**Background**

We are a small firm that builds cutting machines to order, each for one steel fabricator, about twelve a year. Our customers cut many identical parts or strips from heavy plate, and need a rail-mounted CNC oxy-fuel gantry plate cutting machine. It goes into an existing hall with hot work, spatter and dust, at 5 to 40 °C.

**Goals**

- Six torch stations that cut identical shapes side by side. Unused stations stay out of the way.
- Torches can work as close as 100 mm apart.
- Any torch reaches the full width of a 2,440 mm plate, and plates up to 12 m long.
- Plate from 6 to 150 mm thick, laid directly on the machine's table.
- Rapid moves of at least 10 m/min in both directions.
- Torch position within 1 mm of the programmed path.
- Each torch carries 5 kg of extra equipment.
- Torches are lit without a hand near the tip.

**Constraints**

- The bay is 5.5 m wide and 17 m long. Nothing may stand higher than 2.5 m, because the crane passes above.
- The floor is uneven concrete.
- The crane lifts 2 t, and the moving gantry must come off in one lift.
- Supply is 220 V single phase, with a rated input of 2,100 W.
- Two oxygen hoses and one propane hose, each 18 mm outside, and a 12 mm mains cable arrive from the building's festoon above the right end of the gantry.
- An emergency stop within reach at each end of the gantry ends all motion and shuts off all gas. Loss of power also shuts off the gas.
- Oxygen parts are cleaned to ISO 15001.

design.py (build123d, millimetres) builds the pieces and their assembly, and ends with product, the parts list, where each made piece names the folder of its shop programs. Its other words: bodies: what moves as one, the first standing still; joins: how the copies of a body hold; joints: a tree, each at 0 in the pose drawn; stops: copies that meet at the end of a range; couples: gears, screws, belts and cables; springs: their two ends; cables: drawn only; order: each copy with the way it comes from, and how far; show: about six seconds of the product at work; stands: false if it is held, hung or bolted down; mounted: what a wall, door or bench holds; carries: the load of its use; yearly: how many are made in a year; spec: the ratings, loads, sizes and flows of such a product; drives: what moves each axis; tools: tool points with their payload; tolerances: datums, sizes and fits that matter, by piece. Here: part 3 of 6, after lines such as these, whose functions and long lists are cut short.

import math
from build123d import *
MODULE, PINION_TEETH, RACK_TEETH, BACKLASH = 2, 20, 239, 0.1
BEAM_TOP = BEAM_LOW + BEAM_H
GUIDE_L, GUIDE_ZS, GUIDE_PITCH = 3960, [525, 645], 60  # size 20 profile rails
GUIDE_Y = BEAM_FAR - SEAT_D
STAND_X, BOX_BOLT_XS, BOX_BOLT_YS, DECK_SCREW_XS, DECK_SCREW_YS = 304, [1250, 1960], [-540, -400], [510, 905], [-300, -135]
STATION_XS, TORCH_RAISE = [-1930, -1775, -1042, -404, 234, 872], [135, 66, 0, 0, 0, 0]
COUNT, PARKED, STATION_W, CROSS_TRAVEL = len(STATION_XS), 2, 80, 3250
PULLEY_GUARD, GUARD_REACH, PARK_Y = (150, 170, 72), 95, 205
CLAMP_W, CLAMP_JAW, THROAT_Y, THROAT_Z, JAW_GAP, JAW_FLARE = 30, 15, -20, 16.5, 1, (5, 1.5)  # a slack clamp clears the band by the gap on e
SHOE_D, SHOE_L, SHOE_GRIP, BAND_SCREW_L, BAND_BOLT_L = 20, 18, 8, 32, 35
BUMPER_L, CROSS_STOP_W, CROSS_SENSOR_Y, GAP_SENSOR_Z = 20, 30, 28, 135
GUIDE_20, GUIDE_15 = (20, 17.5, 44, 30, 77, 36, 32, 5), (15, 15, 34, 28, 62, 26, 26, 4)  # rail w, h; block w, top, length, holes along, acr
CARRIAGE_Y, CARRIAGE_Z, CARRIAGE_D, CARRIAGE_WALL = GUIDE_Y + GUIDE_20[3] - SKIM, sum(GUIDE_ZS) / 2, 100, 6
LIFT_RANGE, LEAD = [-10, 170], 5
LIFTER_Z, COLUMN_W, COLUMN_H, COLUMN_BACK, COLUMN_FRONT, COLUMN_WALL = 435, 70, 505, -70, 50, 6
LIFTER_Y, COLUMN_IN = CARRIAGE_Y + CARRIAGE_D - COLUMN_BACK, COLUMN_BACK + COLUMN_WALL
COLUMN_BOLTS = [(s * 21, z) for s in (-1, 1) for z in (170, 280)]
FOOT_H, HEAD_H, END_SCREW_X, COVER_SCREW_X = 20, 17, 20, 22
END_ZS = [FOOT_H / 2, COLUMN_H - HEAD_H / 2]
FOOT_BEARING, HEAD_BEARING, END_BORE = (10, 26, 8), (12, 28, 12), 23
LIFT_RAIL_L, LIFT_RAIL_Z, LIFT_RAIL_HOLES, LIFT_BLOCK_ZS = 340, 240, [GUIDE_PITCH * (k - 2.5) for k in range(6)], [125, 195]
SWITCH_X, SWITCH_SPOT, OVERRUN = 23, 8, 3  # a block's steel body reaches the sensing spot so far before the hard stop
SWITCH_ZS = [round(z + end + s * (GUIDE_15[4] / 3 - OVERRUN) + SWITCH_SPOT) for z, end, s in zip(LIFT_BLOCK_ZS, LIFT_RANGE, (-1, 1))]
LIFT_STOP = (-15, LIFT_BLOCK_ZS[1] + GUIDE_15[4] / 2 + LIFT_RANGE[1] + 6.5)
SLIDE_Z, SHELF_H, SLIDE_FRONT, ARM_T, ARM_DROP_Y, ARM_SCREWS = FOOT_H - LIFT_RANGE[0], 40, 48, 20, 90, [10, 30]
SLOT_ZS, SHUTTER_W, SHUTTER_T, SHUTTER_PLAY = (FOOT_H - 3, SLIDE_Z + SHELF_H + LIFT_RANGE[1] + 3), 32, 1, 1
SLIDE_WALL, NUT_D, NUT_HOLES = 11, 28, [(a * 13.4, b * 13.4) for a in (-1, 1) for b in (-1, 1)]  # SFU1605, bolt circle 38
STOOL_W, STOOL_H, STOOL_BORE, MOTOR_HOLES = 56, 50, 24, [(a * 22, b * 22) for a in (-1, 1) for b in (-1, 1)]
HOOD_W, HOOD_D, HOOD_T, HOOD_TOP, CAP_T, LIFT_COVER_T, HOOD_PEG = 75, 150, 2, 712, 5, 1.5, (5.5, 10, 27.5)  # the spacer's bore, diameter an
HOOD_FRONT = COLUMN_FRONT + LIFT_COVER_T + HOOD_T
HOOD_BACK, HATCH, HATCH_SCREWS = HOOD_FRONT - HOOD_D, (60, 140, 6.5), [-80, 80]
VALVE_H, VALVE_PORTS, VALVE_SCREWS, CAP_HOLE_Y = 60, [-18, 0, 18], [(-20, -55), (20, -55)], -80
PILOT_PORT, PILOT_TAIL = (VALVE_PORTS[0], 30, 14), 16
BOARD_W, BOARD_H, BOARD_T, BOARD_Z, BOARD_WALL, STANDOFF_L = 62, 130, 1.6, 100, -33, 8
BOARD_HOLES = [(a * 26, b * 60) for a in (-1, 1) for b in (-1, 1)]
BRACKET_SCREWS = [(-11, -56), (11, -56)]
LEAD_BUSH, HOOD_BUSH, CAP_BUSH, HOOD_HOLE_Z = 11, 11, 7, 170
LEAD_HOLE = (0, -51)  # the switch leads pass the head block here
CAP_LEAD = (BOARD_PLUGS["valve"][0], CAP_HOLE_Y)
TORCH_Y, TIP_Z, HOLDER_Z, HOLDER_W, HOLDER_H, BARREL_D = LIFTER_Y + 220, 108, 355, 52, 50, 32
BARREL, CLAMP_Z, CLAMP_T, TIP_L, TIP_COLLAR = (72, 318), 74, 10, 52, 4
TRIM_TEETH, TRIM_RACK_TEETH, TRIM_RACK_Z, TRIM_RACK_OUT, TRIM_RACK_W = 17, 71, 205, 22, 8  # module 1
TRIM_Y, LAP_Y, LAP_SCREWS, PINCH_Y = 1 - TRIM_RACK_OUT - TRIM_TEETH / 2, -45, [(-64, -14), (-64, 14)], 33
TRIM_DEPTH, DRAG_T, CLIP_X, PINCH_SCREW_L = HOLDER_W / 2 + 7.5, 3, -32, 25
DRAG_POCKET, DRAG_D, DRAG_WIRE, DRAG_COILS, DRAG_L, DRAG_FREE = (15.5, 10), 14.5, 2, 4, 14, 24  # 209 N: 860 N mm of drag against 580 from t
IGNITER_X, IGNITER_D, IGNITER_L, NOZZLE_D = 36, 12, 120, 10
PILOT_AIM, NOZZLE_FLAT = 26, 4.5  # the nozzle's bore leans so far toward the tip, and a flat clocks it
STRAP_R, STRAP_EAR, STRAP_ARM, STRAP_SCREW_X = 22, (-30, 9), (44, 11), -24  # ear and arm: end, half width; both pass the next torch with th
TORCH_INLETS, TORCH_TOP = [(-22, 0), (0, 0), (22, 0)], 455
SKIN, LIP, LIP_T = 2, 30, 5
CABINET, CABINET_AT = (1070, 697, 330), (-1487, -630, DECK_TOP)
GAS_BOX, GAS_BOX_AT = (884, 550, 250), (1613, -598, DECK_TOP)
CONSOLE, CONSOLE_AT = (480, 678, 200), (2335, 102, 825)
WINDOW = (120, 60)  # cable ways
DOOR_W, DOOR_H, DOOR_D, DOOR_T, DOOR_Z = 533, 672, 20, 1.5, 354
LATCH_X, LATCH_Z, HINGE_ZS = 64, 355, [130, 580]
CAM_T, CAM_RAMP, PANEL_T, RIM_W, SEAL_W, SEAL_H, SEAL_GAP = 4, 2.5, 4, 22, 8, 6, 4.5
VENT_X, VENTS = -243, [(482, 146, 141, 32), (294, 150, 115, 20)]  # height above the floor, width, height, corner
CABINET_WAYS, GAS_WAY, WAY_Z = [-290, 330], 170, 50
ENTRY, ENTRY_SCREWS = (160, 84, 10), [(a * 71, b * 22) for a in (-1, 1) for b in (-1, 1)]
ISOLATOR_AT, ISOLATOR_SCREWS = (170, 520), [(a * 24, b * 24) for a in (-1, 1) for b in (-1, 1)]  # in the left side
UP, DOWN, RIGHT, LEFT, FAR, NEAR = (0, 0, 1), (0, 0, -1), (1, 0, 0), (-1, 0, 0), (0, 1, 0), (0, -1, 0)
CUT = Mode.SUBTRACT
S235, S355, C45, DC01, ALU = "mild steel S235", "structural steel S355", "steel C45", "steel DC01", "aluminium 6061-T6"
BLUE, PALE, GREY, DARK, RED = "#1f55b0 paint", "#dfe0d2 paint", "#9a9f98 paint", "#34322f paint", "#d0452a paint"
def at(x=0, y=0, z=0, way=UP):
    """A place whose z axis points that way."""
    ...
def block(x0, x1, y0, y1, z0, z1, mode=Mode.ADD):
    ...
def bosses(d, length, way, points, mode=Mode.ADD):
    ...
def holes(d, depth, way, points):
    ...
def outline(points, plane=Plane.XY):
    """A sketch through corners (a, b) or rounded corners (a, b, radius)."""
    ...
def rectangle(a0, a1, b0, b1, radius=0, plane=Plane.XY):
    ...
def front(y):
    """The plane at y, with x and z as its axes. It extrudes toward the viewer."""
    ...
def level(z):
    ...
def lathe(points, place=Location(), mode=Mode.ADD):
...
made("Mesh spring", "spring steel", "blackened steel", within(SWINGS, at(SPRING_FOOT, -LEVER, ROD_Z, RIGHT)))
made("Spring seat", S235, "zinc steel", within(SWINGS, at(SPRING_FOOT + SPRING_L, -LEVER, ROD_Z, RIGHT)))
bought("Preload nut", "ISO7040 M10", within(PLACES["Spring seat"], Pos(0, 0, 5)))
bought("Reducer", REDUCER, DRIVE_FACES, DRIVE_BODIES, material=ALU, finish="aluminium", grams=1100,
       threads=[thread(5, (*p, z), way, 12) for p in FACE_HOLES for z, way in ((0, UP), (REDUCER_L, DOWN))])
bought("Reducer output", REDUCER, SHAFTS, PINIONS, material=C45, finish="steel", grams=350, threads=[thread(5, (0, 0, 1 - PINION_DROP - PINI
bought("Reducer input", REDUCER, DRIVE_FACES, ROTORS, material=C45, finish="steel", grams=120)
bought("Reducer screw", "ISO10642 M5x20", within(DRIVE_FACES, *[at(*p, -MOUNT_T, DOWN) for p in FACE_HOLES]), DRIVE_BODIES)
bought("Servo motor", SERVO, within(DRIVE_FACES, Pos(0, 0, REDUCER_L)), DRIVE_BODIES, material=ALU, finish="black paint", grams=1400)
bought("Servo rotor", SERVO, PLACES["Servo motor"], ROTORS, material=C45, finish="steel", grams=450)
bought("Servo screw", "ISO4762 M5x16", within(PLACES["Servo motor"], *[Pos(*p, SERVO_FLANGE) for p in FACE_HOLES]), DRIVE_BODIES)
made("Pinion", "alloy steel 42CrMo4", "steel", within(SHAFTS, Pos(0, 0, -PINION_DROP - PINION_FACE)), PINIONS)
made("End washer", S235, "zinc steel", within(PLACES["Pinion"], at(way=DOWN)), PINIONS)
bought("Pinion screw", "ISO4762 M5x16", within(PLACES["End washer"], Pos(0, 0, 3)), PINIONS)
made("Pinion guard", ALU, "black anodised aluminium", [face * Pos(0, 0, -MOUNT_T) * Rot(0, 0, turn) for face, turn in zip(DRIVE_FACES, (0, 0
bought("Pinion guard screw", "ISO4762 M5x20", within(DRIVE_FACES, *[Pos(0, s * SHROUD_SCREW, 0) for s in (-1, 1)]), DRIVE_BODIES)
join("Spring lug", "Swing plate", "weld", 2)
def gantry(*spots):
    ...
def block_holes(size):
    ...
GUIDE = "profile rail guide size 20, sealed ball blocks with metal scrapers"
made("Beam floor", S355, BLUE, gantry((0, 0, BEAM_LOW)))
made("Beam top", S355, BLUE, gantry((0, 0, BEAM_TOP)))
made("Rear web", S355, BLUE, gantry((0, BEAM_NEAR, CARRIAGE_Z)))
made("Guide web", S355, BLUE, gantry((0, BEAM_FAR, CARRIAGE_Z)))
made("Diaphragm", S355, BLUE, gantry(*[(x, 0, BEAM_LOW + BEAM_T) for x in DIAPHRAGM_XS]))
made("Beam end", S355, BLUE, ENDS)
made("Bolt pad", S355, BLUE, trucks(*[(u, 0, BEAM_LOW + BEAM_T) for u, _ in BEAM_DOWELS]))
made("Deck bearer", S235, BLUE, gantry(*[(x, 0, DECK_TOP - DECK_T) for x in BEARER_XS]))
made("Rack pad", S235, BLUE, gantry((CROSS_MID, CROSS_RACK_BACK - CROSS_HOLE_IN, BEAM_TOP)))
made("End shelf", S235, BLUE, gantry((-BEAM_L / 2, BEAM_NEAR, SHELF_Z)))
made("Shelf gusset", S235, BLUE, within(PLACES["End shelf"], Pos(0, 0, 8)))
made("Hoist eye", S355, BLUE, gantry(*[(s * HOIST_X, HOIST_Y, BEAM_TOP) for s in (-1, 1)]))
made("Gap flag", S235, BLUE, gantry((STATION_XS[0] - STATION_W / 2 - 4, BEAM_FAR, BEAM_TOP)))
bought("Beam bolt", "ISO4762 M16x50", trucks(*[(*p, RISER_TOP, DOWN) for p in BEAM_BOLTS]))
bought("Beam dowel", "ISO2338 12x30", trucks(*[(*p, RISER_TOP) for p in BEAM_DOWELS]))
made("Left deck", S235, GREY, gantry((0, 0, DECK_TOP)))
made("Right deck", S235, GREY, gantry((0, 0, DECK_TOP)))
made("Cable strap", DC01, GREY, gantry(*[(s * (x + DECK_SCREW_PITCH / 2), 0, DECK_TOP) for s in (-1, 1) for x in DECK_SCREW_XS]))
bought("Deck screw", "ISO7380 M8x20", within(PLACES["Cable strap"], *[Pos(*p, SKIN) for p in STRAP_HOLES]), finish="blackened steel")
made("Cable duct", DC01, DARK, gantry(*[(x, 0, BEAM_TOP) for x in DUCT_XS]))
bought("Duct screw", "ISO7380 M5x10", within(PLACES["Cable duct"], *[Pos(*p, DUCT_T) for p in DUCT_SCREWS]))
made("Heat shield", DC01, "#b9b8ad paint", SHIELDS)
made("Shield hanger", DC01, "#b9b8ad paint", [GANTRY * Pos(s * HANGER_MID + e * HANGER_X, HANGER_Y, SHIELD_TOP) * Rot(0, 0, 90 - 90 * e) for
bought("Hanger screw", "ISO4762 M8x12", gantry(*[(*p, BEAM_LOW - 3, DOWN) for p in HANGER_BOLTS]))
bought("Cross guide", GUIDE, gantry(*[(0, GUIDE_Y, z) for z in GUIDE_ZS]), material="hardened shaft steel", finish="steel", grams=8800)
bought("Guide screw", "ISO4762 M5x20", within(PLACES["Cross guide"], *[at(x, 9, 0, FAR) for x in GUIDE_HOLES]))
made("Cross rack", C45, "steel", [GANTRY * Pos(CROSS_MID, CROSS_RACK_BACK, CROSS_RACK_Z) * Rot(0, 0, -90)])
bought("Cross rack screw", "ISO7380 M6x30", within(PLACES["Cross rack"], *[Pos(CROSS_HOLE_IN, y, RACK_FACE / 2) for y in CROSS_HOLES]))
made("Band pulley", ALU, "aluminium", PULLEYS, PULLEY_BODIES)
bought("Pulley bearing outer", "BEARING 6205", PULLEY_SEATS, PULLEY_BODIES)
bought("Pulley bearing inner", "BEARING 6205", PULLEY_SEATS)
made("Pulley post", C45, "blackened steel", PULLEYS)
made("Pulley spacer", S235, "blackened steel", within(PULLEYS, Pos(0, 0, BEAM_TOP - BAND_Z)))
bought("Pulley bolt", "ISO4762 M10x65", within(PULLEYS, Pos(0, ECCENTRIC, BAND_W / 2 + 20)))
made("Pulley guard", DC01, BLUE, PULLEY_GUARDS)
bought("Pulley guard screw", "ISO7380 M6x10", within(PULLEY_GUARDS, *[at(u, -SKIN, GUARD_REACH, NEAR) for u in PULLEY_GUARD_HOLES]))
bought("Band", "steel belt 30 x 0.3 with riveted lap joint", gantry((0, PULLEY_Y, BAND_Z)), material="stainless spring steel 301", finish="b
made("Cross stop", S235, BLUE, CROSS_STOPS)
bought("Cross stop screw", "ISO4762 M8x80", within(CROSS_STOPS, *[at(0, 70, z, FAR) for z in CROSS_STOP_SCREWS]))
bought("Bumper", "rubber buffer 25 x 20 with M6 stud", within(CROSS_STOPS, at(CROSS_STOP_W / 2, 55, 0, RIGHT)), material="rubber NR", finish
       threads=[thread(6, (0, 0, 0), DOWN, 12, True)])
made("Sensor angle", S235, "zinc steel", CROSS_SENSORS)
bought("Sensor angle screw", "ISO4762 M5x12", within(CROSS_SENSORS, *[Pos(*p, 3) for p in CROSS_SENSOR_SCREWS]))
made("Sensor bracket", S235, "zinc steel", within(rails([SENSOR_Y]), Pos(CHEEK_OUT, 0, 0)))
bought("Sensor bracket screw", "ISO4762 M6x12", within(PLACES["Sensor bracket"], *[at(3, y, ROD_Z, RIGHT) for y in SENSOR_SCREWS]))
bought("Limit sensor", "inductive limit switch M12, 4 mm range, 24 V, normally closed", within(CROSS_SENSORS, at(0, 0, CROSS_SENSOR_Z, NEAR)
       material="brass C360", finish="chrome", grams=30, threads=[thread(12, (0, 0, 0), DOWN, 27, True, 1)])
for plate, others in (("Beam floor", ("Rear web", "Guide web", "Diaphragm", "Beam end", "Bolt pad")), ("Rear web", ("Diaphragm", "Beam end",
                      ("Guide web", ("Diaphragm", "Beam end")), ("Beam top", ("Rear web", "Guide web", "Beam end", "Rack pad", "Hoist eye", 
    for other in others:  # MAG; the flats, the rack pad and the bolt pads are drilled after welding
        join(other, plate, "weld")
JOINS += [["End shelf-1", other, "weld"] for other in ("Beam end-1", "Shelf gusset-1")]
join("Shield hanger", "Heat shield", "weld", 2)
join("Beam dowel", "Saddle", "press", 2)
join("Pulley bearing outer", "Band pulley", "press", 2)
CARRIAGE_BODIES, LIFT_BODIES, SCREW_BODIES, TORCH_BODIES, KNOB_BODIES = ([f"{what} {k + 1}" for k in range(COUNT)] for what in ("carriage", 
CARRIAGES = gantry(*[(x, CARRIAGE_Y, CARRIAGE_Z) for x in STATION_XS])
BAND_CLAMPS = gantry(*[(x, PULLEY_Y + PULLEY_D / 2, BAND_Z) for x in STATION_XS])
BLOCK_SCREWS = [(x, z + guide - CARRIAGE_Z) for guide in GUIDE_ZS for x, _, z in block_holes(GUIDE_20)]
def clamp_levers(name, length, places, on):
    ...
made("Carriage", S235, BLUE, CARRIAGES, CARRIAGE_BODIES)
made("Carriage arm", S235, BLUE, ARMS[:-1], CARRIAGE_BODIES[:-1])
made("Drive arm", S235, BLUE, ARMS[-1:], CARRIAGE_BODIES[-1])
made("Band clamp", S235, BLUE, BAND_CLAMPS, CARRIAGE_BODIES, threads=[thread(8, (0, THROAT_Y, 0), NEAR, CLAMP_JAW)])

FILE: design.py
bought("Band shoe", "ball-jointed thrust pad 20, M8", [clamp * at(0, -JAW_GAP if k < PARKED else JAW_GAP, 0, NEAR) for k, clamp in enumerate(BAND_CLAMPS)], CARRIAGE_BODIES,
       material=C45, finish="blackened steel", grams=22, threads=[thread(8, (0, 0, SHOE_L), DOWN, SHOE_GRIP + 2)])
clamp_levers("Band screw", BAND_SCREW_L, within(PLACES["Band shoe"][:-1], Pos(0, 0, SHOE_L - SHOE_GRIP + BAND_SCREW_L)), CARRIAGE_BODIES[:-1])
bought("Park screw", "star knob screw M8 x 60 with brass tip", gantry(*[(x, PARK_Y, BEAM_TOP + 60 + 3 * (k >= PARKED)) for k, x in enumerate(STATION_XS[:-1])]), CARRIAGE_BODIES[:-1],
       material=C45, finish="black plastic", grams=36, threads=[thread(8, (0, 0, 0), DOWN, 60, True)])
bought("Band bolt", f"ISO4017 M8x{BAND_BOLT_L}", within(PLACES["Band shoe"][-1:], Pos(0, 0, SHOE_L - SHOE_GRIP + BAND_BOLT_L)), CARRIAGE_BODIES[-1])
bought("Band bolt nut", "ISO4032 M8", within(BAND_CLAMPS[-1:], at(0, THROAT_Y - CLAMP_JAW, 0, NEAR)), CARRIAGE_BODIES[-1])
bought("Gap sensor", "inductive limit switch M18, flush, 12 mm range, 24 V, normally closed", within(CARRIAGES, at(CARRIAGE_WALL - STATION_W / 2, CARRIAGE_D / 2, GAP_SENSOR_Z, RIGHT)), CARRIAGE_BODIES,
       material="brass C360", finish="chrome", grams=50, threads=[thread(18, (0, 0, 0), DOWN, CARRIAGE_WALL - 0.3, True, 1)])
bought("Cross block", GUIDE, gantry(*[(x, GUIDE_Y, z) for x in STATION_XS for z in GUIDE_ZS]), CARRIAGE_BODIES, material="hardened shaft steel", finish="steel", grams=300,
       threads=[thread(5, p, NEAR, 7) for p in block_holes(GUIDE_20)])
bought("Cross block screw", "ISO4762 M5x10", within(CARRIAGES, *[at(x, CARRIAGE_WALL, z, FAR) for x, z in BLOCK_SCREWS]), CARRIAGE_BODIES)
JOINS += [[arm, f"{name}-{k + 1}", "weld"] for k, arm in enumerate(every("Carriage arm", "Drive arm")) for name in ("Carriage", "Band clamp")]


# ======== Lifters

LIFTERS = gantry(*[(x, LIFTER_Y, LIFTER_Z) for x in STATION_XS])
HALF_IN, SLIDE_BACK, MOTOR_Z, HOOD_Y = COLUMN_W / 2 - COLUMN_WALL, COLUMN_IN + GUIDE_15[3], COLUMN_H + STOOL_H, HOOD_FRONT - HOOD_D / 2
SLIDE_SCREWS = [(x, middle + z) for middle in LIFT_BLOCK_ZS for z, _, x in block_holes(GUIDE_15)]
BOARD = Pos(0, BOARD_WALL - STANDOFF_L, COLUMN_H + BOARD_Z) * Rot(90, 0, 0)


def lifters(*spots):
    return within(LIFTERS, *[at(*spot) for spot in spots])


def make_column():
    def back(d, spots):
        holes(d, COLUMN_WALL, FAR, [(x, COLUMN_BACK, z) for x, z in spots])

    with BuildPart() as part:
        block(-COLUMN_W / 2, COLUMN_W / 2, COLUMN_BACK, COLUMN_FRONT, 0, COLUMN_H)
        block(-HALF_IN, HALF_IN, COLUMN_IN, COLUMN_FRONT, 0, COLUMN_H, CUT)
        back(6.6, COLUMN_BOLTS)
        back(5.5, [(s * END_SCREW_X, z) for s in (-1, 1) for z in END_ZS])
        back(4, [(0, LIFT_RAIL_Z + z) for z in LIFT_RAIL_HOLES])
        back(3, [(SWITCH_X, z) for z in SWITCH_ZS])
        back(9, [LIFT_STOP])
        back(5, [(0, END_ZS[1])])
    return part.part


def end_block(height, bearing):
    seat = bearing[1] / 2
    block(0.5 - HALF_IN, HALF_IN - 0.5, COLUMN_IN, COLUMN_FRONT, -height, 0)
    lathe([(0, 0), (seat + 0.5, 0), (seat, -0.5), (seat, -bearing[2]), (END_BORE / 2, -bearing[2]), (END_BORE / 2, -height), (0, -height)], mode=CUT)
    holes(5, 14, FAR, [(s * END_SCREW_X, COLUMN_IN, -height / 2) for s in (-1, 1)])
    holes(4, 13, NEAR, [(s * COVER_SCREW_X, COLUMN_FRONT, -height / 2) for s in (-1, 1)])


def make_foot_block():
    with BuildPart() as part:
        end_block(FOOT_H, FOOT_BEARING)
        block(-SHUTTER_W / 2 - SHUTTER_PLAY, SHUTTER_W / 2 + SHUTTER_PLAY, SLIDE_FRONT - SHUTTER_PLAY, COLUMN_FRONT, -FOOT_H, 0, CUT)
    return part.part


def make_head_block():
    with BuildPart() as part:
        end_block(HEAD_H, HEAD_BEARING)
        holes(4, HEAD_H, DOWN, [(*p, 0) for p in MOTOR_HOLES + BRACKET_SCREWS])
        holes(LEAD_BUSH, HEAD_H, DOWN, [(*LEAD_HOLE, 0)])
        holes(6.5, LEAD_HOLE[1] - COLUMN_IN, FAR, [(0, COLUMN_IN, -HEAD_H / 2)])  # clears the hood screw's tip
    return part.part


def flat_shaft(z0, z1, play=0, mode=Mode.ADD):
    """An 8 mm shaft with a flat."""
    with BuildSketch(level(z0)) as sketch:
        Circle(4 + play)
        with Locations((8 + play, 0)):
            Rectangle(10, 10, mode=CUT)
    extrude(sketch.sketch, z1 - z0, mode=mode)


def make_ball_screw():
    low, high = FOOT_H - FOOT_BEARING[2] - 2, COLUMN_H - HEAD_BEARING[2]
    with BuildPart() as part:
        lathe([(0, low), (4.5, low), (5.005, low + 0.5), (5.005, FOOT_H + 0.5), (8, FOOT_H + 1.5), (8, high), (6, high), (6, COLUMN_H + 11), (0, COLUMN_H + 11)])
        flat_shaft(COLUMN_H + 11, COLUMN_H + 24)
    return part.part


def make_ball_nut():
    with BuildPart() as part:
        lathe([(8.04, -32), (13.5, -32), (13.99, -31.5), (13.99, 0), (24, 0), (24, 10), (8.04, 10)])
        for s in (-1, 1):
            block(-24, 24, s * 20, s * 25, 0, 10, CUT)
        holes(5.5, 10, UP, [(*p, 0) for p in NUT_HOLES])
    return part.part


def make_fine_nut():
    with BuildPart() as part:
        hexagon(17, 7)
        holes(12, 7, UP, [(0, 0, 0)])
    return part.part


def make_coupling():
    with BuildPart() as part:
        bosses(20, 30, UP, [(0, 0, 0)])
        flat_shaft(0, 13, 0.01, CUT)
        flat_shaft(17, 30, 0.01, CUT)
    return part.part


def make_motor_stool():
    with BuildPart() as part:
        block(-STOOL_W / 2, STOOL_W / 2, -STOOL_W / 2, STOOL_W / 2, 0, STOOL_H)
        holes(STOOL_BORE, STOOL_H, UP, [(0, 0, 0)])
        holes(4.5, STOOL_H, UP, [(*p, 0) for p in MOTOR_HOLES])
    return part.part


def make_lift_motor():
    with BuildPart() as part:
        extrude(rectangle(-STOOL_W / 2, STOOL_W / 2, -STOOL_W / 2, STOOL_W / 2, 4), 5)
        lathe([(4.05, -2), (11.98, -2), (11.98, 0), (22.5, 0), (22.5, 45), (21, 45), (21, 115), (22.5, 115), (22.5, 140, 3), (0, 140), (0, 40), (4.05, 40)])
        holes(8.1, 5, UP, [(0, 0, 0)])
        holes(4.5, 5, UP, [(*p, 0) for p in MOTOR_HOLES])
    return part.part


def make_lift_motor_shaft():
    with BuildPart() as part:
        bosses(8, 45.9, UP, [(0, 0, -6)])
        flat_shaft(28 - STOOL_H, -6)
    return part.part


def make_slide_block():
    with BuildPart() as part:
        block(-25, 25, SLIDE_BACK, SLIDE_FRONT, 0, SHELF_H)
        block(-25, 25, SLIDE_BACK, SLIDE_BACK + SLIDE_WALL, 0, LIFT_BLOCK_ZS[1] + 22 - SLIDE_Z)
        holes(NUT_D, SHELF_H, UP, [(0, 0, 0)])
        holes(5, SHELF_H, UP, [(*p, 0) for p in NUT_HOLES])
        holes(4.5, SLIDE_WALL, FAR, [(x, SLIDE_BACK, z - SLIDE_Z) for x, z in SLIDE_SCREWS])
        holes(6, 18, NEAR, [(0, SLIDE_FRONT, z) for z in ARM_SCREWS])
    return part.part

def make_slide_arm():
    """The lap to the holder is the weak link: it slips at about 270 N on the tip, a third of what the guide and the arm bear."""
    root, reach, drop, half = SLIDE_FRONT + SHUTTER_T, TORCH_Y - LIFTER_Y, HOLDER_Z - LIFTER_Z - SLIDE_Z, HOLDER_H / 2
    corners = [(root, 0), (56, 0), (56, drop + 5, 20), (ARM_DROP_Y, drop - half, 20), (reach + LAP_Y - 7, drop - half), (reach + LAP_Y - 7, drop + half), (ARM_DROP_Y, drop + half, 20),
               (ARM_DROP_Y, SHELF_H), (root, SHELF_H)]
    with BuildPart() as part:
        extrude(outline(corners, Plane.YZ), ARM_T / 2, both=True)
        holes(6.6, ARM_DROP_Y - root, FAR, [(0, root, z) for z in ARM_SCREWS])
        holes(9, ARM_T, RIGHT, [(-ARM_T / 2, reach + y, drop + z) for y, z in LAP_SCREWS])  # oversize, to square the torch
    return part.part


def make_slot_shutter():
    """Moves with the slide, and keeps the cover's slot shut over the whole stroke."""
    with BuildPart() as part:
        extrude(rectangle(-SHUTTER_W / 2, SHUTTER_W / 2, SLOT_ZS[0] - LIFT_RANGE[1] - 7, SLOT_ZS[1] - LIFT_RANGE[0] + 7, 4, Plane.XZ), -SHUTTER_T)
        holes(6.6, SHUTTER_T, FAR, [(0, 0, SLIDE_Z + z) for z in ARM_SCREWS])
    return part.part


def make_lift_switch():
    with BuildPart() as part:
        block(-5, 5, 0, 15, -14, 14)
        holes(3.4, 15, FAR, [(0, 0, 0)])
        holes(8, 0.2, RIGHT, [(-5, 10, -SWITCH_SPOT)])  # sensing spot
    return part.part


def make_lifter_cover():
    with BuildPart() as part:
        extrude(rectangle(2 - COLUMN_W / 2, COLUMN_W / 2 - 2, 0, COLUMN_H, 2, Plane.XZ), -LIFT_COVER_T)
        extrude(rectangle(-ARM_T / 2 - 2, ARM_T / 2 + 2, *SLOT_ZS, 2, Plane.XZ), -LIFT_COVER_T, mode=CUT)
        holes(4.5, LIFT_COVER_T, FAR, [(s * COVER_SCREW_X, 0, z) for s in (-1, 1) for z in END_ZS])
    return part.part


def make_hood():
    with BuildPart() as part:
        extrude(box_tube(HOOD_W, HOOD_D, HOOD_T, Plane((0, HOOD_Y, -20))), HOOD_TOP - COLUMN_H + 20)
        holes(4.5, HOOD_T, NEAR, [(s * COVER_SCREW_X, HOOD_FRONT, -HEAD_H / 2) for s in (-1, 1)])
        holes(HOOD_PEG[1] + 0.2, HOOD_T, FAR, [(0, HOOD_BACK, -HEAD_H / 2)])
        holes(HOOD_BUSH, HOOD_T, NEAR, [(0, HOOD_FRONT, HOOD_HOLE_Z)])  # the igniter's lead
        opening(0, BOARD_Z, *HATCH, front(HOOD_BACK))
        holes(CLINCH_HOLE, HOOD_T, FAR, [(0, HOOD_BACK, BOARD_Z + z) for z in HATCH_SCREWS])
    return part.part


def make_hood_hatch():
    """The board and its plugs are reached through it, while the hood and the gas hoses stay on"""
    a, b = HOOD_W / 2 - 2 * HOOD_T, HATCH_SCREWS[1] + 8
    with BuildPart() as part:
        extrude(rectangle(-a, a, -b, b, 4, Plane.XZ), LIFT_COVER_T)
        holes(4.5, LIFT_COVER_T, NEAR, [(0, 0, z) for z in HATCH_SCREWS])
    return part.part


def make_hood_spacer():
    """Screwed tight to the column. The hood's back wall slides on it, so the tube's depth may vary"""
    return make_ring(*HOOD_PEG)


def make_hood_cap():
    with BuildPart() as part:
        extrude(rectangle(-HOOD_W / 2, HOOD_W / 2, HOOD_BACK, HOOD_FRONT, 2 * HOOD_T), CAP_T)
        holes(5, CAP_T, UP, [(*p, 0) for p in VALVE_SCREWS])
        holes(16, CAP_T, UP, [(0, CAP_HOLE_Y, 0)])  # cable gland M16 x 1.5
        holes(CAP_BUSH, CAP_T, UP, [(*CAP_LEAD, 0)])
    return part.part


def make_cable_gland():
    with BuildPart() as part:
        lathe([(0, -8), (8, -8), (8, 0), (7.6, 0), (7.6, 5.5), (10.6, 5.5), (10.6, 19), (7.6, 25), (0, 25)])
        hexagon(19, 3.5)
        holes(10, 33, UP, [(0, 0, -8)])
    return part.part


def make_bush(d, length):
    with BuildPart() as part:
        lathe([(d / 2 - 1, -length - 2), (d / 2, -length - 2), (d / 2 + 0.7, -length), (d / 2, -length), (d / 2, 0), (d / 2 + 2, 0), (d / 2 + 2, 1.5, 1), (d / 2 - 1, 1.5, 1)])
    return part.part


def hose_tail(place, length=25):
    lathe([(2, 0), (6, 0), (6, 5), (3.5, 5), (3.5, length - 4), (4, length - 4), (3, length), (2, length)], place)


def make_valve_block():
    """Fuel and preheat oxygen open together for the flame; cutting oxygen and pilot gas each have their own solenoid. Each inlet has a sintered bronze filter."""
    with BuildPart() as part:
        block(-30, 30, -62, 30, 0, 6)
        extrude(rectangle(-30, 30, -46, 30, 4), VALVE_H)
        holes(5.5, 6, UP, [(*p, 0) for p in VALVE_SCREWS])
        holes(4, VALVE_H - 28, DOWN, [(x, -20, VALVE_H) for x in VALVE_PORTS])
        holes(4.2, 53, NEAR, [(x, 30, 30) for x in VALVE_PORTS])
        bosses(5, PILOT_TAIL, FAR, [PILOT_PORT])
        holes(2.5, 52 + PILOT_TAIL, FAR, [(PILOT_PORT[0], -22, PILOT_PORT[2])])
        holes(2, 16, UP, [(PILOT_PORT[0], -20, PILOT_PORT[2])])
        for x in VALVE_PORTS:
            hose_tail(at(x, -20, VALVE_H))
            hose_tail(at(x, 30, 30, FAR))
    return part.part


def make_board_bracket():
    with BuildPart() as part:
        extrude(folded([(COLUMN_IN, 1), (BOARD_WALL - 1, 1), (BOARD_WALL - 1, BOARD_Z + BOARD_H / 2 + 3)], 2, Plane.YZ), BOARD_W / 2 + 2, both=True)
        holes(4.5, 2, UP, [(*p, 0) for p in BRACKET_SCREWS])
        holes(LEAD_BUSH, 2, UP, [(*LEAD_HOLE, 0)])
        holes(4.2, 2, NEAR, [(x, BOARD_WALL, BOARD_Z + z) for x, z in BOARD_HOLES])
    return part.part


def make_station_board():
    with BuildPart() as part:
        block(-BOARD_W / 2, BOARD_W / 2, -BOARD_H / 2, BOARD_H / 2, 0, BOARD_T)
        holes(3.2, BOARD_T, UP, [(*p, 0) for p in BOARD_HOLES])
    return part.part


LIFT_GUIDE, BALL_SCREW = "profile rail guide size 15 with two sealed ball blocks", "ball screw SFU1605 with nut, ends machined"
GEARMOTOR, THRUST = "DC gear motor 24 V 30 W, 200 rpm, 1 N m, with holding brake and two-channel encoder", "double-row ball bearing 3001-2RS"
HARD = dict(material="hardened shaft steel", finish="steel")
made("Column", "aluminium 6063-T6", "#2b3060 paint", LIFTERS, CARRIAGE_BODIES)
bought("Column screw", "ISO7380 M6x12", lifters(*[(x, COLUMN_IN, z, FAR) for x, z in COLUMN_BOLTS]), CARRIAGE_BODIES)
made("Foot block", ALU, "aluminium", lifters((0, 0, FOOT_H)), CARRIAGE_BODIES)
made("Head block", ALU, "aluminium", lifters((0, 0, COLUMN_H)), CARRIAGE_BODIES)
bought("End block screw", "ISO4762 M5x16", lifters(*[(s * END_SCREW_X, COLUMN_BACK, z, NEAR) for s in (-1, 1) for z in END_ZS]), CARRIAGE_BODIES)
bought("Lift rail", LIFT_GUIDE, lifters((0, COLUMN_IN, LIFT_RAIL_Z, RIGHT)), CARRIAGE_BODIES, grams=490, **HARD)
bought("Lift rail screw", "ISO4762 M4x14", lifters(*[(0, COLUMN_IN + 9, LIFT_RAIL_Z + z, FAR) for z in LIFT_RAIL_HOLES]), CARRIAGE_BODIES)
bought("Lift block", LIFT_GUIDE, lifters(*[(0, COLUMN_IN, z, RIGHT) for z in LIFT_BLOCK_ZS]), LIFT_BODIES, grams=180, threads=[thread(4, p, NEAR, 7) for p in block_holes(GUIDE_15)], **HARD)
bought("Lift stop", "ISO4762 M8x16", lifters((LIFT_STOP[0], COLUMN_IN, LIFT_STOP[1], FAR)), CARRIAGE_BODIES)
bought("Lift stop nut", "ISO7040 M8", lifters((LIFT_STOP[0], COLUMN_BACK, LIFT_STOP[1], NEAR)), CARRIAGE_BODIES)
bought("Lift switch", "inductive end switch, block type, 4 mm range, 24 V, normally closed", lifters(*[(SWITCH_X, COLUMN_IN, z) for z in SWITCH_ZS]), CARRIAGE_BODIES, material="PBT-GF30", finish="black plastic", grams=8)
bought("Switch screw", "ISO4762 M3x20", within(PLACES["Lift switch"], at(0, 15, 0, FAR)), CARRIAGE_BODIES)
bought("Foot bearing outer", "BEARING 6000", lifters((0, 0, FOOT_H - FOOT_BEARING[2])), CARRIAGE_BODIES)
bought("Foot bearing inner", "BEARING 6000", PLACES["Foot bearing outer"], SCREW_BODIES)
bought("Head bearing outer", THRUST, lifters((0, 0, COLUMN_H - HEAD_BEARING[2])), CARRIAGE_BODIES, material="bearing steel 100Cr6", finish="steel", grams=20)
bought("Head bearing inner", THRUST, PLACES["Head bearing outer"], SCREW_BODIES, material="bearing steel 100Cr6", finish="steel", grams=10)
bought("Ball screw", BALL_SCREW, LIFTERS, SCREW_BODIES, grams=720, threads=[thread(12, (0, 0, COLUMN_H + 11), DOWN, 12, True, 1)], **HARD)
bought("Ball nut", BALL_SCREW, lifters((0, 0, SLIDE_Z + SHELF_H)), LIFT_BODIES, grams=190, **HARD)
bought("Ball nut screw", "ISO4762 M5x20", within(PLACES["Ball nut"], *[Pos(*p, 10) for p in NUT_HOLES]), LIFT_BODIES)
bought("Lock nut", "bearing lock nut M12 x 1", lifters((0, 0, COLUMN_H)), SCREW_BODIES, material=C45, finish="blackened steel", grams=10, threads=[thread(12, (0, 0, 0), UP, 7, False, 1)])
bought("Coupling", "jaw coupling 20 x 30, bores 8 with flat", lifters((0, 0, COLUMN_H + 11)), SCREW_BODIES, material=ALU, finish="aluminium", grams=20)
made("Motor stool", ALU, "aluminium", lifters((0, 0, COLUMN_H)), CARRIAGE_BODIES)
bought("Lift motor", GEARMOTOR, lifters((0, 0, MOTOR_Z)), CARRIAGE_BODIES, material=S235, finish="zinc steel", grams=750)
bought("Lift motor shaft", GEARMOTOR, PLACES["Lift motor"], SCREW_BODIES, material=C45, finish="steel", grams=24)
bought("Lift motor screw", "ISO4762 M4x65", lifters(*[(*p, MOTOR_Z + 5) for p in MOTOR_HOLES]), CARRIAGE_BODIES)
made("Slide block", ALU, "aluminium", lifters((0, 0, SLIDE_Z)), LIFT_BODIES)
bought("Slide screw", "ISO4762 M4x16", lifters(*[(x, SLIDE_BACK + SLIDE_WALL, z, FAR) for x, z in SLIDE_SCREWS]), LIFT_BODIES)
made("Slot shutter", DC01, "blackened steel", lifters((0, SLIDE_FRONT, 0)), LIFT_BODIES)
made("Slide arm", ALU, DARK, PLACES["Slide block"], LIFT_BODIES)
bought("Arm screw", "ISO4762 M6x55", lifters(*[(0, ARM_DROP_Y, SLIDE_Z + z, FAR) for z in ARM_SCREWS]), LIFT_BODIES)
made("Lifter cover", "stainless steel 304", "stainless steel", lifters((0, COLUMN_FRONT, 0)), CARRIAGE_BODIES)
made("Hood", S235, BLUE, lifters((0, 0, COLUMN_H)), CARRIAGE_BODIES)
made("Hood cap", S235, BLUE, lifters((0, 0, HOOD_TOP)), CARRIAGE_BODIES)
made("Hood hatch", DC01, BLUE, lifters((0, HOOD_BACK, COLUMN_H + BOARD_Z)), CARRIAGE_BODIES)
bought("Hatch nut", "CLINCH M4", within(PLACES["Hood hatch"], *[at(0, HOOD_T, z, FAR) for z in HATCH_SCREWS]), CARRIAGE_BODIES)
bought("Hatch screw", "ISO7380 M4x8", within(PLACES["Hood hatch"], *[at(0, -LIFT_COVER_T, z, NEAR) for z in HATCH_SCREWS]), CARRIAGE_BODIES)
bought("Cable gland", "GLAND M16", lifters((0, CAP_HOLE_Y, HOOD_TOP + CAP_T)), CARRIAGE_BODIES)
made("Hood spacer", S235, BLUE, lifters((0, COLUMN_BACK, END_ZS[1], NEAR)), CARRIAGE_BODIES)
bought("Hood screw", "ISO7380 M5x35", lifters((0, COLUMN_BACK - HOOD_PEG[2], END_ZS[1], NEAR)), CARRIAGE_BODIES)
bought("Lifter cover screw", "ISO7380 M4x12", lifters(*[(s * COVER_SCREW_X, y, z, FAR) for s in (-1, 1) for y, z in zip((HOOD_FRONT - HOOD_T, HOOD_FRONT), END_ZS)]), CARRIAGE_BODIES)
bought("Valve block", "torch valve block for oxygen, inlet filters, four solenoids 24 V 18 W in all, normally closed, no bypass", lifters((0, 0, HOOD_TOP + CAP_T)), CARRIAGE_BODIES,
       material="brass CW617N", finish="#c9d3e6 paint", grams=1500)
bought("Valve block screw", "ISO4762 M5x12", within(PLACES["Valve block"], *[Pos(*p, 6) for p in VALVE_SCREWS]), CARRIAGE_BODIES)
made("Board bracket", "aluminium 5052-H32", "aluminium", lifters((0, 0, COLUMN_H)), CARRIAGE_BODIES)
bought("Bracket screw", "ISO4762 M4x10", lifters(*[(*p, COLUMN_H + 2) for p in BRACKET_SCREWS]), CARRIAGE_BODIES)
made("Station board", "FR4", "green plastic", within(LIFTERS, BOARD), CARRIAGE_BODIES)
bought("Standoff", "STANDOFF M3x8", within(PLACES["Station board"], *[Pos(*p, -STANDOFF_L) for p in BOARD_HOLES]), CARRIAGE_BODIES)
bought("Board screw", "ISO4762 M3x6", within(PLACES["Station board"], *[Pos(*p, BOARD_T) for p in BOARD_HOLES]), CARRIAGE_BODIES)
for name, d, wall, spot in (("Lead grommet", LEAD_BUSH, "Head block", (*LEAD_HOLE, COLUMN_H + 2)), ("Hood grommet", HOOD_BUSH, "Hood", (0, HOOD_FRONT, COLUMN_H + HOOD_HOLE_Z, FAR)),
                            ("Cap grommet", CAP_BUSH, "Hood cap", (*CAP_LEAD, HOOD_TOP + CAP_T))):
    bought(name, f"push-in rubber grommet {d}", lifters(spot), CARRIAGE_BODIES, material="rubber EPDM", finish="black rubber", grams=1)
    join(name, wall, "snap", COUNT)
join("Hood cap", "Hood", "weld", COUNT)
join("Standoff", "Board bracket", "press", COUNT)
join("Hatch nut", "Hood", "press", COUNT)
# The screw hangs from the head bearing, which the stool shuts in. The foot bearing slides in its seat as the column warms.
join("Foot bearing inner", "Ball screw", "press", COUNT)


# ======== Holders and torches

HOLDERS = gantry(*[(x, TORCH_Y, HOLDER_Z) for x in STATION_XS])
TORCHES = gantry(*[(x, TORCH_Y, TIP_Z + up) for x, up in zip(STATION_XS, TORCH_RAISE)])
TRIM_TURN = math.degrees(2 / TRIM_TEETH)  # of the knob, for each mm of the torch
TRIM_KNOBS = [holder * at(0, TRIM_Y, 0, RIGHT) * Rot(0, 0, 90 + TRIM_TURN * ((TIP_Z + up + TRIM_RACK_Z - HOLDER_Z + math.pi / 2) % math.pi)) for holder, up in zip(HOLDERS, TORCH_RAISE)]


def holder_outline():
    half = HOLDER_W / 2
    return outline([(ARM_T / 2, -77), (half, -77), (half, 19), (14, 19, 6.5), (14, 46), (-14, 46), (-14, 19, 6.5), (-half, 19), (-half, LAP_Y), (ARM_T / 2, LAP_Y, 6.5)])


def make_holder():
    half, high = HOLDER_W / 2, HOLDER_H / 2
    with BuildPart() as part:
        extrude(holder_outline(), high, both=True)
        holes(BARREL_D, HOLDER_H, UP, [(0, 0, -high)])  # 32 mm machine torch
        block(-TRIM_RACK_W / 2 - 0.1, TRIM_RACK_W / 2 + 0.1, -TRIM_RACK_OUT - 0.5, 0, -high, high, CUT)
        block(-1, 1, 0, 46, -high, high, CUT)
        holes(20, TRIM_DEPTH, LEFT, [(half, TRIM_Y, 0)])
        holes(10, HOLDER_W, LEFT, [(half, TRIM_Y, 0)])
        holes(8, 14, RIGHT, [(0, PINCH_Y, 0)])
        holes(9, 14, LEFT, [(0, PINCH_Y, 0)])
        holes(8, half, RIGHT, [(0, *p) for p in LAP_SCREWS])
        holes(*DRAG_POCKET, RIGHT, [(-half, TRIM_Y, 0)])
    return part.part


def make_trim_knob():
    """Knurled knob, journals and pinion in one. A spring draws it against a friction washer, so that the torch stays put while its clamp is eased."""
    half, end = HOLDER_W / 2, CLIP_X - 4
    with BuildPart() as part:
        lathe([(0, end), (4.5, end), (4.98, end + 0.5), (4.98, CLIP_X - 1), (4, CLIP_X - 1), (4, CLIP_X + 0.05), (4.98, CLIP_X + 0.05), (4.98, -6), (6, -6), (6, 21), (9.98, 21),
               (9.98, half + DRAG_T), (17, half + DRAG_T), (18, half + DRAG_T + 1), (18, half + 15), (17, half + 16), (0, half + 16)])
        extrude(gear(1, TRIM_TEETH, BACKLASH), 6, both=True)
    return part.part


def make_drag_spring():
    return make_ring(DRAG_D - 2 * DRAG_WIRE, DRAG_D, DRAG_L)


def make_e_clip():
    with BuildPart() as part:
        lathe([(4, 0), (8, 0), (8, 1), (4, 1)])
        block(0, 9, -3.4, 3.4, 0, 1, CUT)
    return part.part


def make_torch():
    """Head, barrel with its rack and two gas tubes, valve body, three hand valves and three flashback arrestors."""
    r, (low, high) = BARREL_D / 2 - 0.02, BARREL
    with BuildPart() as part:
        lathe([(0, TIP_L), (10, TIP_L), (10, TIP_L + 14), (12, TIP_L + 14), (r, low), (r, high), (0, high)])
        holes(28, high - low - 30, DOWN, [(0, 0, high)])
        bosses(10, high - low - 30, DOWN, [(x, 0, high) for x in (-2, 8.5)])
        extrude(rectangle(-34, 34, -18, 18, 8, level(high)), 45)
        extrude(rack_outline(1, TRIM_RACK_TEETH, TRIM_RACK_OUT - 15, Plane((0, -15, TRIM_RACK_Z), NEAR, LEFT)), TRIM_RACK_W / 2, both=True)
        for x, y in TORCH_INLETS:
            lathe([(0, high + 45), (7, high + 45), (7, high + 55), (10, high + 57), (10, TORCH_TOP - 27), (6, TORCH_TOP - 25), (0, TORCH_TOP - 25)], Pos(x, y, 0))
            hose_tail(at(x, y, TORCH_TOP - 25))
            lathe([(0, 0), (5, 0), (5, 14), (10, 14), (10, 26, 2), (0, 26)], at(x, 18, high + 28, FAR))
        # Cutting oxygen runs straight down; fuel and preheat oxygen meet at the injector and share the other tube.
        holes(4, TORCH_TOP, UP, [(0, 0, 0)])
        holes(4, TORCH_TOP, UP, [(x, y, high + 8) for x, y in TORCH_INLETS[::2]])
        lathe([(6, high + 6), (12, high + 6), (12, high + 14), (6, high + 14)], mode=CUT)
        for s in (-1, 1):
            holes(4.2, 15, (s, 0, 0), [(s * 10, 0, high + 11)])
        holes(4, high + 10 - low, UP, [(8.5, 0, low)])
        holes(3, low + 4 - TIP_L, UP, [(6, 0, TIP_L)])
    return part.part


def make_cutting_tip():
    collar, groove = TIP_L - TIP_COLLAR, TIP_L - 2
    with BuildPart() as part:
        lathe([(0.6, 0), (4.5, 0), (7, 20), (7, collar), (9, collar), (9, TIP_L), (7.5, TIP_L), (7.5, groove), (2.6, groove), (2.6, TIP_L), (2, TIP_L), (0.6, 30)])
        with PolarLocations(3.2, 6):
            Cylinder(0.5, 2 * TIP_L, mode=CUT)
    return part.part


def make_tip_nut():
    """Its origin lies under the tip's collar."""
    with BuildPart() as part:
        hexagon(24, 21, Pos(0, 0, -5) * Rot(0, 0, 30))
        lathe([(7.2, -5), (8.5, -5), (14.5, 4), (14.5, 16), (10, 16), (10, 0), (7.2, 0)], mode=Mode.INTERSECT)
    return part.part

def make_igniter_clamp():
    """A slit strap round the torch's head, with an arm for the igniter."""
    (ear, ear_half), (arm, arm_half) = STRAP_EAR, STRAP_ARM
    with BuildPart() as part:
        bosses(2 * STRAP_R, CLAMP_T, UP, [(0, 0, 0)])
        extrude(rectangle(ear, 0, -ear_half, ear_half, 2), CLAMP_T)
        extrude(rectangle(0, arm, -arm_half, arm_half, 5), CLAMP_T)
        holes(BARREL_D, CLAMP_T, UP, [(0, 0, 0)])
        block(ear, 0, -1, 1, 0, CLAMP_T, CUT)
        holes(NOZZLE_D, CLAMP_T, UP, [(IGNITER_X, 0, 0)])
        holes(4.5, ear_half, NEAR, [(STRAP_SCREW_X, 0, CLAMP_T / 2)])
        holes(4, ear_half, FAR, [(STRAP_SCREW_X, 0, CLAMP_T / 2)])
        holes(4, arm_half, FAR, [(IGNITER_X, 0, CLAMP_T / 2)])  # set screw
    return part.part


def make_igniter():
    """A straight pilot burner that ends flush in its strap, above the spatter. A spark lights it inside, its flame shoots across to the tip, and its electrode proves that flame."""
    r = NOZZLE_D / 2 - 0.02
    with BuildPart() as part:
        lathe([(0, -CLAMP_T), (r - 0.5, -CLAMP_T), (r, 0.5 - CLAMP_T), (r, 0), (IGNITER_D / 2, 0), (IGNITER_D / 2, IGNITER_L - 6), (4, IGNITER_L), (0, IGNITER_L)])
        block(-r, r, NOZZLE_FLAT, r + 1, -CLAMP_T, 0, CUT)
        bosses(5, PILOT_TAIL, UP, [(0, 0, IGNITER_L)])
        holes(2.5, IGNITER_L + PILOT_TAIL + CLAMP_T, UP, [(0, 0, 3 - CLAMP_T)])
        lathe([(0, 0), (2, 0), (2, -CLAMP_T), (0, -CLAMP_T)], Pos(0, 0, 3.5 - CLAMP_T) * Rot(0, PILOT_AIM, 0), CUT)
    return part.part


made("Holder", ALU, DARK, HOLDERS, LIFT_BODIES)
bought("Holder screw", "ISO4762 M8x35", within(HOLDERS, *[at(-ARM_T / 2, *p, LEFT) for p in LAP_SCREWS]), LIFT_BODIES)
clamp_levers("Pinch screw", PINCH_SCREW_L, within(HOLDERS, at(-14, PINCH_Y, 0, LEFT) * Rot(0, 0, 90)), LIFT_BODIES)
made("Trim knob", "brass C360", "brass", TRIM_KNOBS, KNOB_BODIES)
bought("Friction washer", f"fibre friction washer 20 x 34 x {DRAG_T}", within(HOLDERS, at(HOLDER_W / 2, TRIM_Y, 0, RIGHT)), LIFT_BODIES, material="phenolic laminate", finish="#4a3a2a plastic", grams=3)
made("Drag spring", "spring steel", "blackened steel", within(HOLDERS, at(DRAG_POCKET[1] - HOLDER_W / 2, TRIM_Y, 0, LEFT)), LIFT_BODIES)
bought("Drag washer", "ISO7089 M10", within(TRIM_KNOBS, Pos(0, 0, CLIP_X)), KNOB_BODIES)
bought("E-clip", "DIN6799 8", within(TRIM_KNOBS, Pos(0, 0, CLIP_X - 1)), KNOB_BODIES)
bought("Torch", "oxy-fuel machine torch 32 x 250 with rack, three valves and flashback arrestors", TORCHES, TORCH_BODIES, material="brass CW617N", finish="#5e4a2c paint", grams=1800,
       threads=[thread(20, (0, 0, TIP_L), UP, 14, True, 1.5)])
bought("Cutting tip", "oxy-fuel cutting tip no. 2", TORCHES, TORCH_BODIES, material="copper", finish="copper", grams=55)
bought("Tip nut", "torch tip nut M20 x 1.5", within(TORCHES, Pos(0, 0, TIP_L - TIP_COLLAR)), TORCH_BODIES, material="brass C360", finish="brass", grams=30, threads=[thread(20, (0, 0, 16), DOWN, 15, False, 1.5)])
made("Igniter clamp", S235, "blackened steel", within(TORCHES, Pos(0, 0, CLAMP_Z)), TORCH_BODIES)
bought("Igniter clamp screw", "ISO4762 M4x16", within(PLACES["Igniter clamp"], at(STRAP_SCREW_X, -STRAP_EAR[1], CLAMP_T / 2, NEAR)), TORCH_BODIES, finish="blackened steel")
bought("Igniter", "pilot burner 12 x 130, flame 100 long, with spark igniter and flame sensor, 24 V 10 W", within(PLACES["Igniter clamp"], Pos(IGNITER_X, 0, CLAMP_T)), TORCH_BODIES,
       material="stainless steel 304", finish="blackened steel", grams=85)
bought("Igniter set screw", "ISO4026 M4x8", within(PLACES["Igniter clamp"], at(IGNITER_X, NOZZLE_FLAT + 8, CLAMP_T / 2, FAR)), TORCH_BODIES, finish="blackened steel")
join("Igniter clamp", "Torch", "clamp", COUNT)


# ======== Enclosures: a folded shell (roof, back, floor), two sides and a frame round the open face, all TIG-stitched

CABINET_FRAME, GAS_FRAME, CONSOLE_FRAME = gantry(CABINET_AT, GAS_BOX_AT, CONSOLE_AT)


def shell(w, h, d):
    t = SKIN / 2
    extrude(folded([(LIP_T, t), (d - t, t), (d - t, h - t), (LIP_T, h - t)], SKIN, Plane.YZ), w / 2 - SKIN, both=True)


def side_wall(w, h, d):
    extrude(outline([(LIP_T, 0), (d, 0, 2.25 * SKIN), (d, h, 2.25 * SKIN), (LIP_T, h)], Plane.YZ), SKIN / 2, both=True)


def side_walls(frame, size):
    return within([frame], *[Pos(s * (size[0] - SKIN) / 2, 0, 0) for s in (-1, 1)])


def opening(a, b, w, h, radius, plane):
    extrude(rectangle(a - w / 2, a + w / 2, b - h / 2, b + h / 2, radius, plane), LIP_T, both=True, mode=CUT)


def panel_screws(w, h, d):
    return [(s * (w - LIP) / 2, z) for s in (-1, 1) for z in (LIP, h / 2, h - LIP)]


def open_frame(w, h, d):
    block(-w / 2, w / 2, 0, LIP_T, 0, h)
    opening(0, h / 2, w - 2 * LIP, h - 2 * LIP, 10, Plane.XZ)


def screwed_frame(w, h, d):
    open_frame(w, h, d)
    holes(5, LIP_T, FAR, [(x, 0, z) for x, z in panel_screws(w, h, d)])


def screwed_panel(w, h, d):
    extrude(rectangle(-w / 2, w / 2, 0, h, 3, Plane.XZ), SKIN)
    holes(5.5, SKIN, NEAR, [(x, 0, z) for x, z in panel_screws(w, h, d)])


def make_grommet():
    w, h = WINDOW[0] / 2, WINDOW[1] / 2
    with BuildPart() as part:
        extrude(rectangle(-w, w, -h, h, 12), SKIN / 2, both=True)
        extrude(rectangle(-w - 4, w + 4, -h - 4, h + 4, 16, level(SKIN / 2)), 2)
        extrude(rectangle(-w - 0.7, w + 0.7, -h - 0.7, h + 0.7, 12.7, level(-SKIN / 2)), -2)
        extrude(rectangle(2 - w, w - 2, 2 - h, h - 2, 10), 5, both=True, mode=CUT)
    return part.part


# ---- Electrical cabinet

DOOR_X, DOOR_IN, DOOR_SWING = (CABINET[0] - DOOR_W) / 2, DOOR_T - DOOR_D, 120
DOOR_BODIES, LATCH_BODIES = ([f"{s} {what}" for s in SIDES] for what in ("door", "latch"))
HINGES = [CABINET_FRAME * Pos(s * (CABINET[0] / 2 + 6), -0.5, z) * Rot(0, 90 - 90 * s, 0) for s in (-1, 1) for z in HINGE_ZS]
LATCHES = within([CABINET_FRAME], *[Pos(s * LATCH_X, -DOOR_D, LATCH_Z) for s in (-1, 1)])
MULLION_SCREWS, LATCH_SCREWS, DIN_SCREWS, AMPLIFIER_SCREWS = [(-16, 45), (16, 45)], [-35, -85], [-312, 0, 312], [-82, 82]
# Gear on the two top-hat rails: rail, x, width, height, depth, grams, what it is
GEAR = {"Leakage breaker": (0, [-120], 36, 85, 75, 220, "earth leakage breaker 2 pole 16 A 30 mA"),
        "Contactor": (0, [-60, -10], 45, 80, 90, 400, "contactor 4 pole 40 A with mirror contact, coil 24 V"),
        "Safety relay": (0, [60], 45, 100, 115, 320, "safety relay 24 V, two channels, four contacts, feedback loop, manual reset"),
        "Supply 24 V": (0, [220], 125, 125, 128, 1900, "power supply 220 V to 24 V 40 A, fused"),
        "Supply 12 V": (0, [340], 40, 90, 100, 330, "power supply 220 V to 12 V 55 W, fused"),
        "PLC": (1, [-55], 190, 100, 80, 700, "PLC module 24 V on EtherCAT, 32 inputs, 32 outputs of 2 A"),
        "Height controller": (1, [95], 105, 100, 80, 400, "torch height controller 24 V on EtherCAT, six channels with encoder inputs"),
        "Terminal strip": (1, [305], 310, 100, 65, 1150, "terminal blocks, 126 ways in three tiers, six earth terminals, six 4 A, one 6.3 A and two 2 A fuse terminals")}


def cabinet(*spots):
    return within([CABINET_FRAME], *[at(*spot) for spot in spots])


def vent_screws(w, h):
    return [(a * (w / 2 - 7), b * 25) for a in (-1, 1) for b in (-1, 1)]


def make_cabinet_shell():
    with BuildPart() as part:
        shell(*CABINET)
        holes(9, SKIN, UP, [(-x - CABINET_AT[0], y - CABINET_AT[1], 0) for x in BOX_BOLT_XS for y in BOX_BOLT_YS])
        for x in CABINET_WAYS:
            opening(x, WAY_Z, *WINDOW, 12, front(CABINET[2]))
            holes(CLINCH_HOLE, SKIN, NEAR, [(x + a, CABINET[2], WAY_Z + b) for a, b in ENTRY_SCREWS])
    return part.part


def make_cabinet_side():
    with BuildPart() as part:
        side_wall(*CABINET)
    return part.part


def make_switch_side():
    y, z = ISOLATOR_AT
    with BuildPart() as part:
        side_wall(*CABINET)
        holes(13, SKIN, RIGHT, [(-SKIN / 2, y, z)])
        holes(4.5, SKIN, RIGHT, [(-SKIN / 2, y + a, z + b) for a, b in ISOLATOR_SCREWS])
    return part.part


def make_main_switch():
    """Its terminals lie under a cover."""
    with BuildPart() as part:
        extrude(rectangle(-40, 40, -31, 31, 3, level(-SKIN)), -60)
        block(-3, 3, -3, 3, -SKIN, 14)
        holes(4, 12, DOWN, [(*p, -SKIN) for p in ISOLATOR_SCREWS])
    return part.part


def make_switch_handle():
    with BuildPart() as part:
        extrude(rectangle(-33, 33, -33, 33, 5), 5)
        bosses(50, 16, UP, [(0, 0, 0)])
        extrude(rectangle(-30, 30, -6, 6, 4, level(16)), 18)
        holes(8, 12, FAR, [(x, -6, 25) for x in (-15, 0, 15)])  # for padlocks
        block(-3, 3, -3, 3, 0, 15, CUT)
        holes(4.5, 5, UP, [(*p, 0) for p in ISOLATOR_SCREWS])
    return part.part


def make_cable_entry(ways):
    """A gasketed frame whose split rubber inserts seal and grip each cable. It is drawn in one piece"""
    w, h, t = ENTRY
    with BuildPart() as part:
        extrude(rectangle(-w / 2, w / 2, -h / 2, h / 2, 8, Plane.XZ), -t)
        holes(4.5, t, FAR, [(x, 0, z) for x, z in ENTRY_SCREWS])
        for x, z, d in ways:
            holes(d, t, FAR, [(x, 0, z)])
    return part.part


def make_cabinet_frame():
    with BuildPart() as part:
        open_frame(*CABINET)
    return part.part


def make_mullion():
    """Both latches catch behind it. It comes out to let the gear panel pass."""
    with BuildPart() as part:
        block(-LIP, LIP, 0, LIP_T, LIP + 0.5, CABINET[1] - LIP - 0.5)
        with Locations(*[at(x, 0, z, NEAR) for x, low in MULLION_SCREWS for z in (low, CABINET[1] - low)]):
            CounterSinkHole(2.75, 5.6, LIP_T, 90)
    return part.part


def make_mullion_tab():
    with BuildPart() as part:
        block(-LIP, LIP, LIP_T, 2 * LIP_T, 8, 2 * LIP)
        holes(5, LIP_T, FAR, [(x, LIP_T, z) for x, z in MULLION_SCREWS])
    return part.part


def door(s):
    """A pan. Its corners are welded shut and dressed; they are drawn open"""
    face, corner = DOOR_T / 2 - DOOR_D, 2.25 * DOOR_T + 0.5
    a, b = (DOOR_W - DOOR_T) / 2, (DOOR_H - DOOR_T) / 2
    extrude(folded([(-a, -1), (-a, face), (a, face), (a, -1)], DOOR_T, Plane.XY), DOOR_H / 2 - corner, both=True)
    extrude(folded([(-1, -b), (face, -b), (face, b), (-1, b)], DOOR_T, Plane.YZ), DOOR_W / 2 - corner, both=True)
    holes(13, DOOR_T, FAR, [(s * (LATCH_X - DOOR_X), -DOOR_D, LATCH_Z - DOOR_Z)])
    holes(4.5, DOOR_T, FAR, [(s * (LATCH_X - DOOR_X), -DOOR_D, LATCH_Z - DOOR_Z + z) for z in LATCH_SCREWS])


def make_left_door():
    with BuildPart() as part:
        door(-1)
        for z, w, h, r in VENTS:
            opening(VENT_X + DOOR_X, z - DOOR_Z, w - 28, h - 16, r - 10, front(-DOOR_D))
            holes(4.5, DOOR_T, FAR, [(VENT_X + DOOR_X + a, -DOOR_D, z - DOOR_Z + b) for a, b in vent_screws(w, h)])
    return part.part


def make_right_door():
    with BuildPart() as part:
        door(1)
    return part.part


def door_ring(inset, width, y, depth, mode=Mode.ADD):
    w, h = DOOR_W - 2 * inset, DOOR_H - 2 * inset
    with BuildSketch(front(y)) as sketch:
        RectangleRounded(w, h, 3)
        RectangleRounded(w - 2 * width, h - 2 * width, 3, mode=CUT)
    extrude(sketch.sketch, -depth, mode=mode)


def make_door_rim():
    with BuildPart() as part:
        door_ring(DOOR_T, RIM_W, -SEAL_GAP - DOOR_T, DOOR_T)
    return part.part


def make_door_seal():
    """A thin-walled hollow bulb. The shut door flattens it by a quarter, with 90 N in all, which also keeps the latch tight. It is drawn free and solid"""
    with BuildPart() as part:
        door_ring(4, SEAL_W, -SEAL_GAP, SEAL_H)
    return part.part


def make_earth_stud():
    with BuildPart() as part:
        lathe([(0, 0), (6, 0), (6, 2), (3, 2), (3, 11.5), (2.5, 12), (0, 12)])
    return part.part
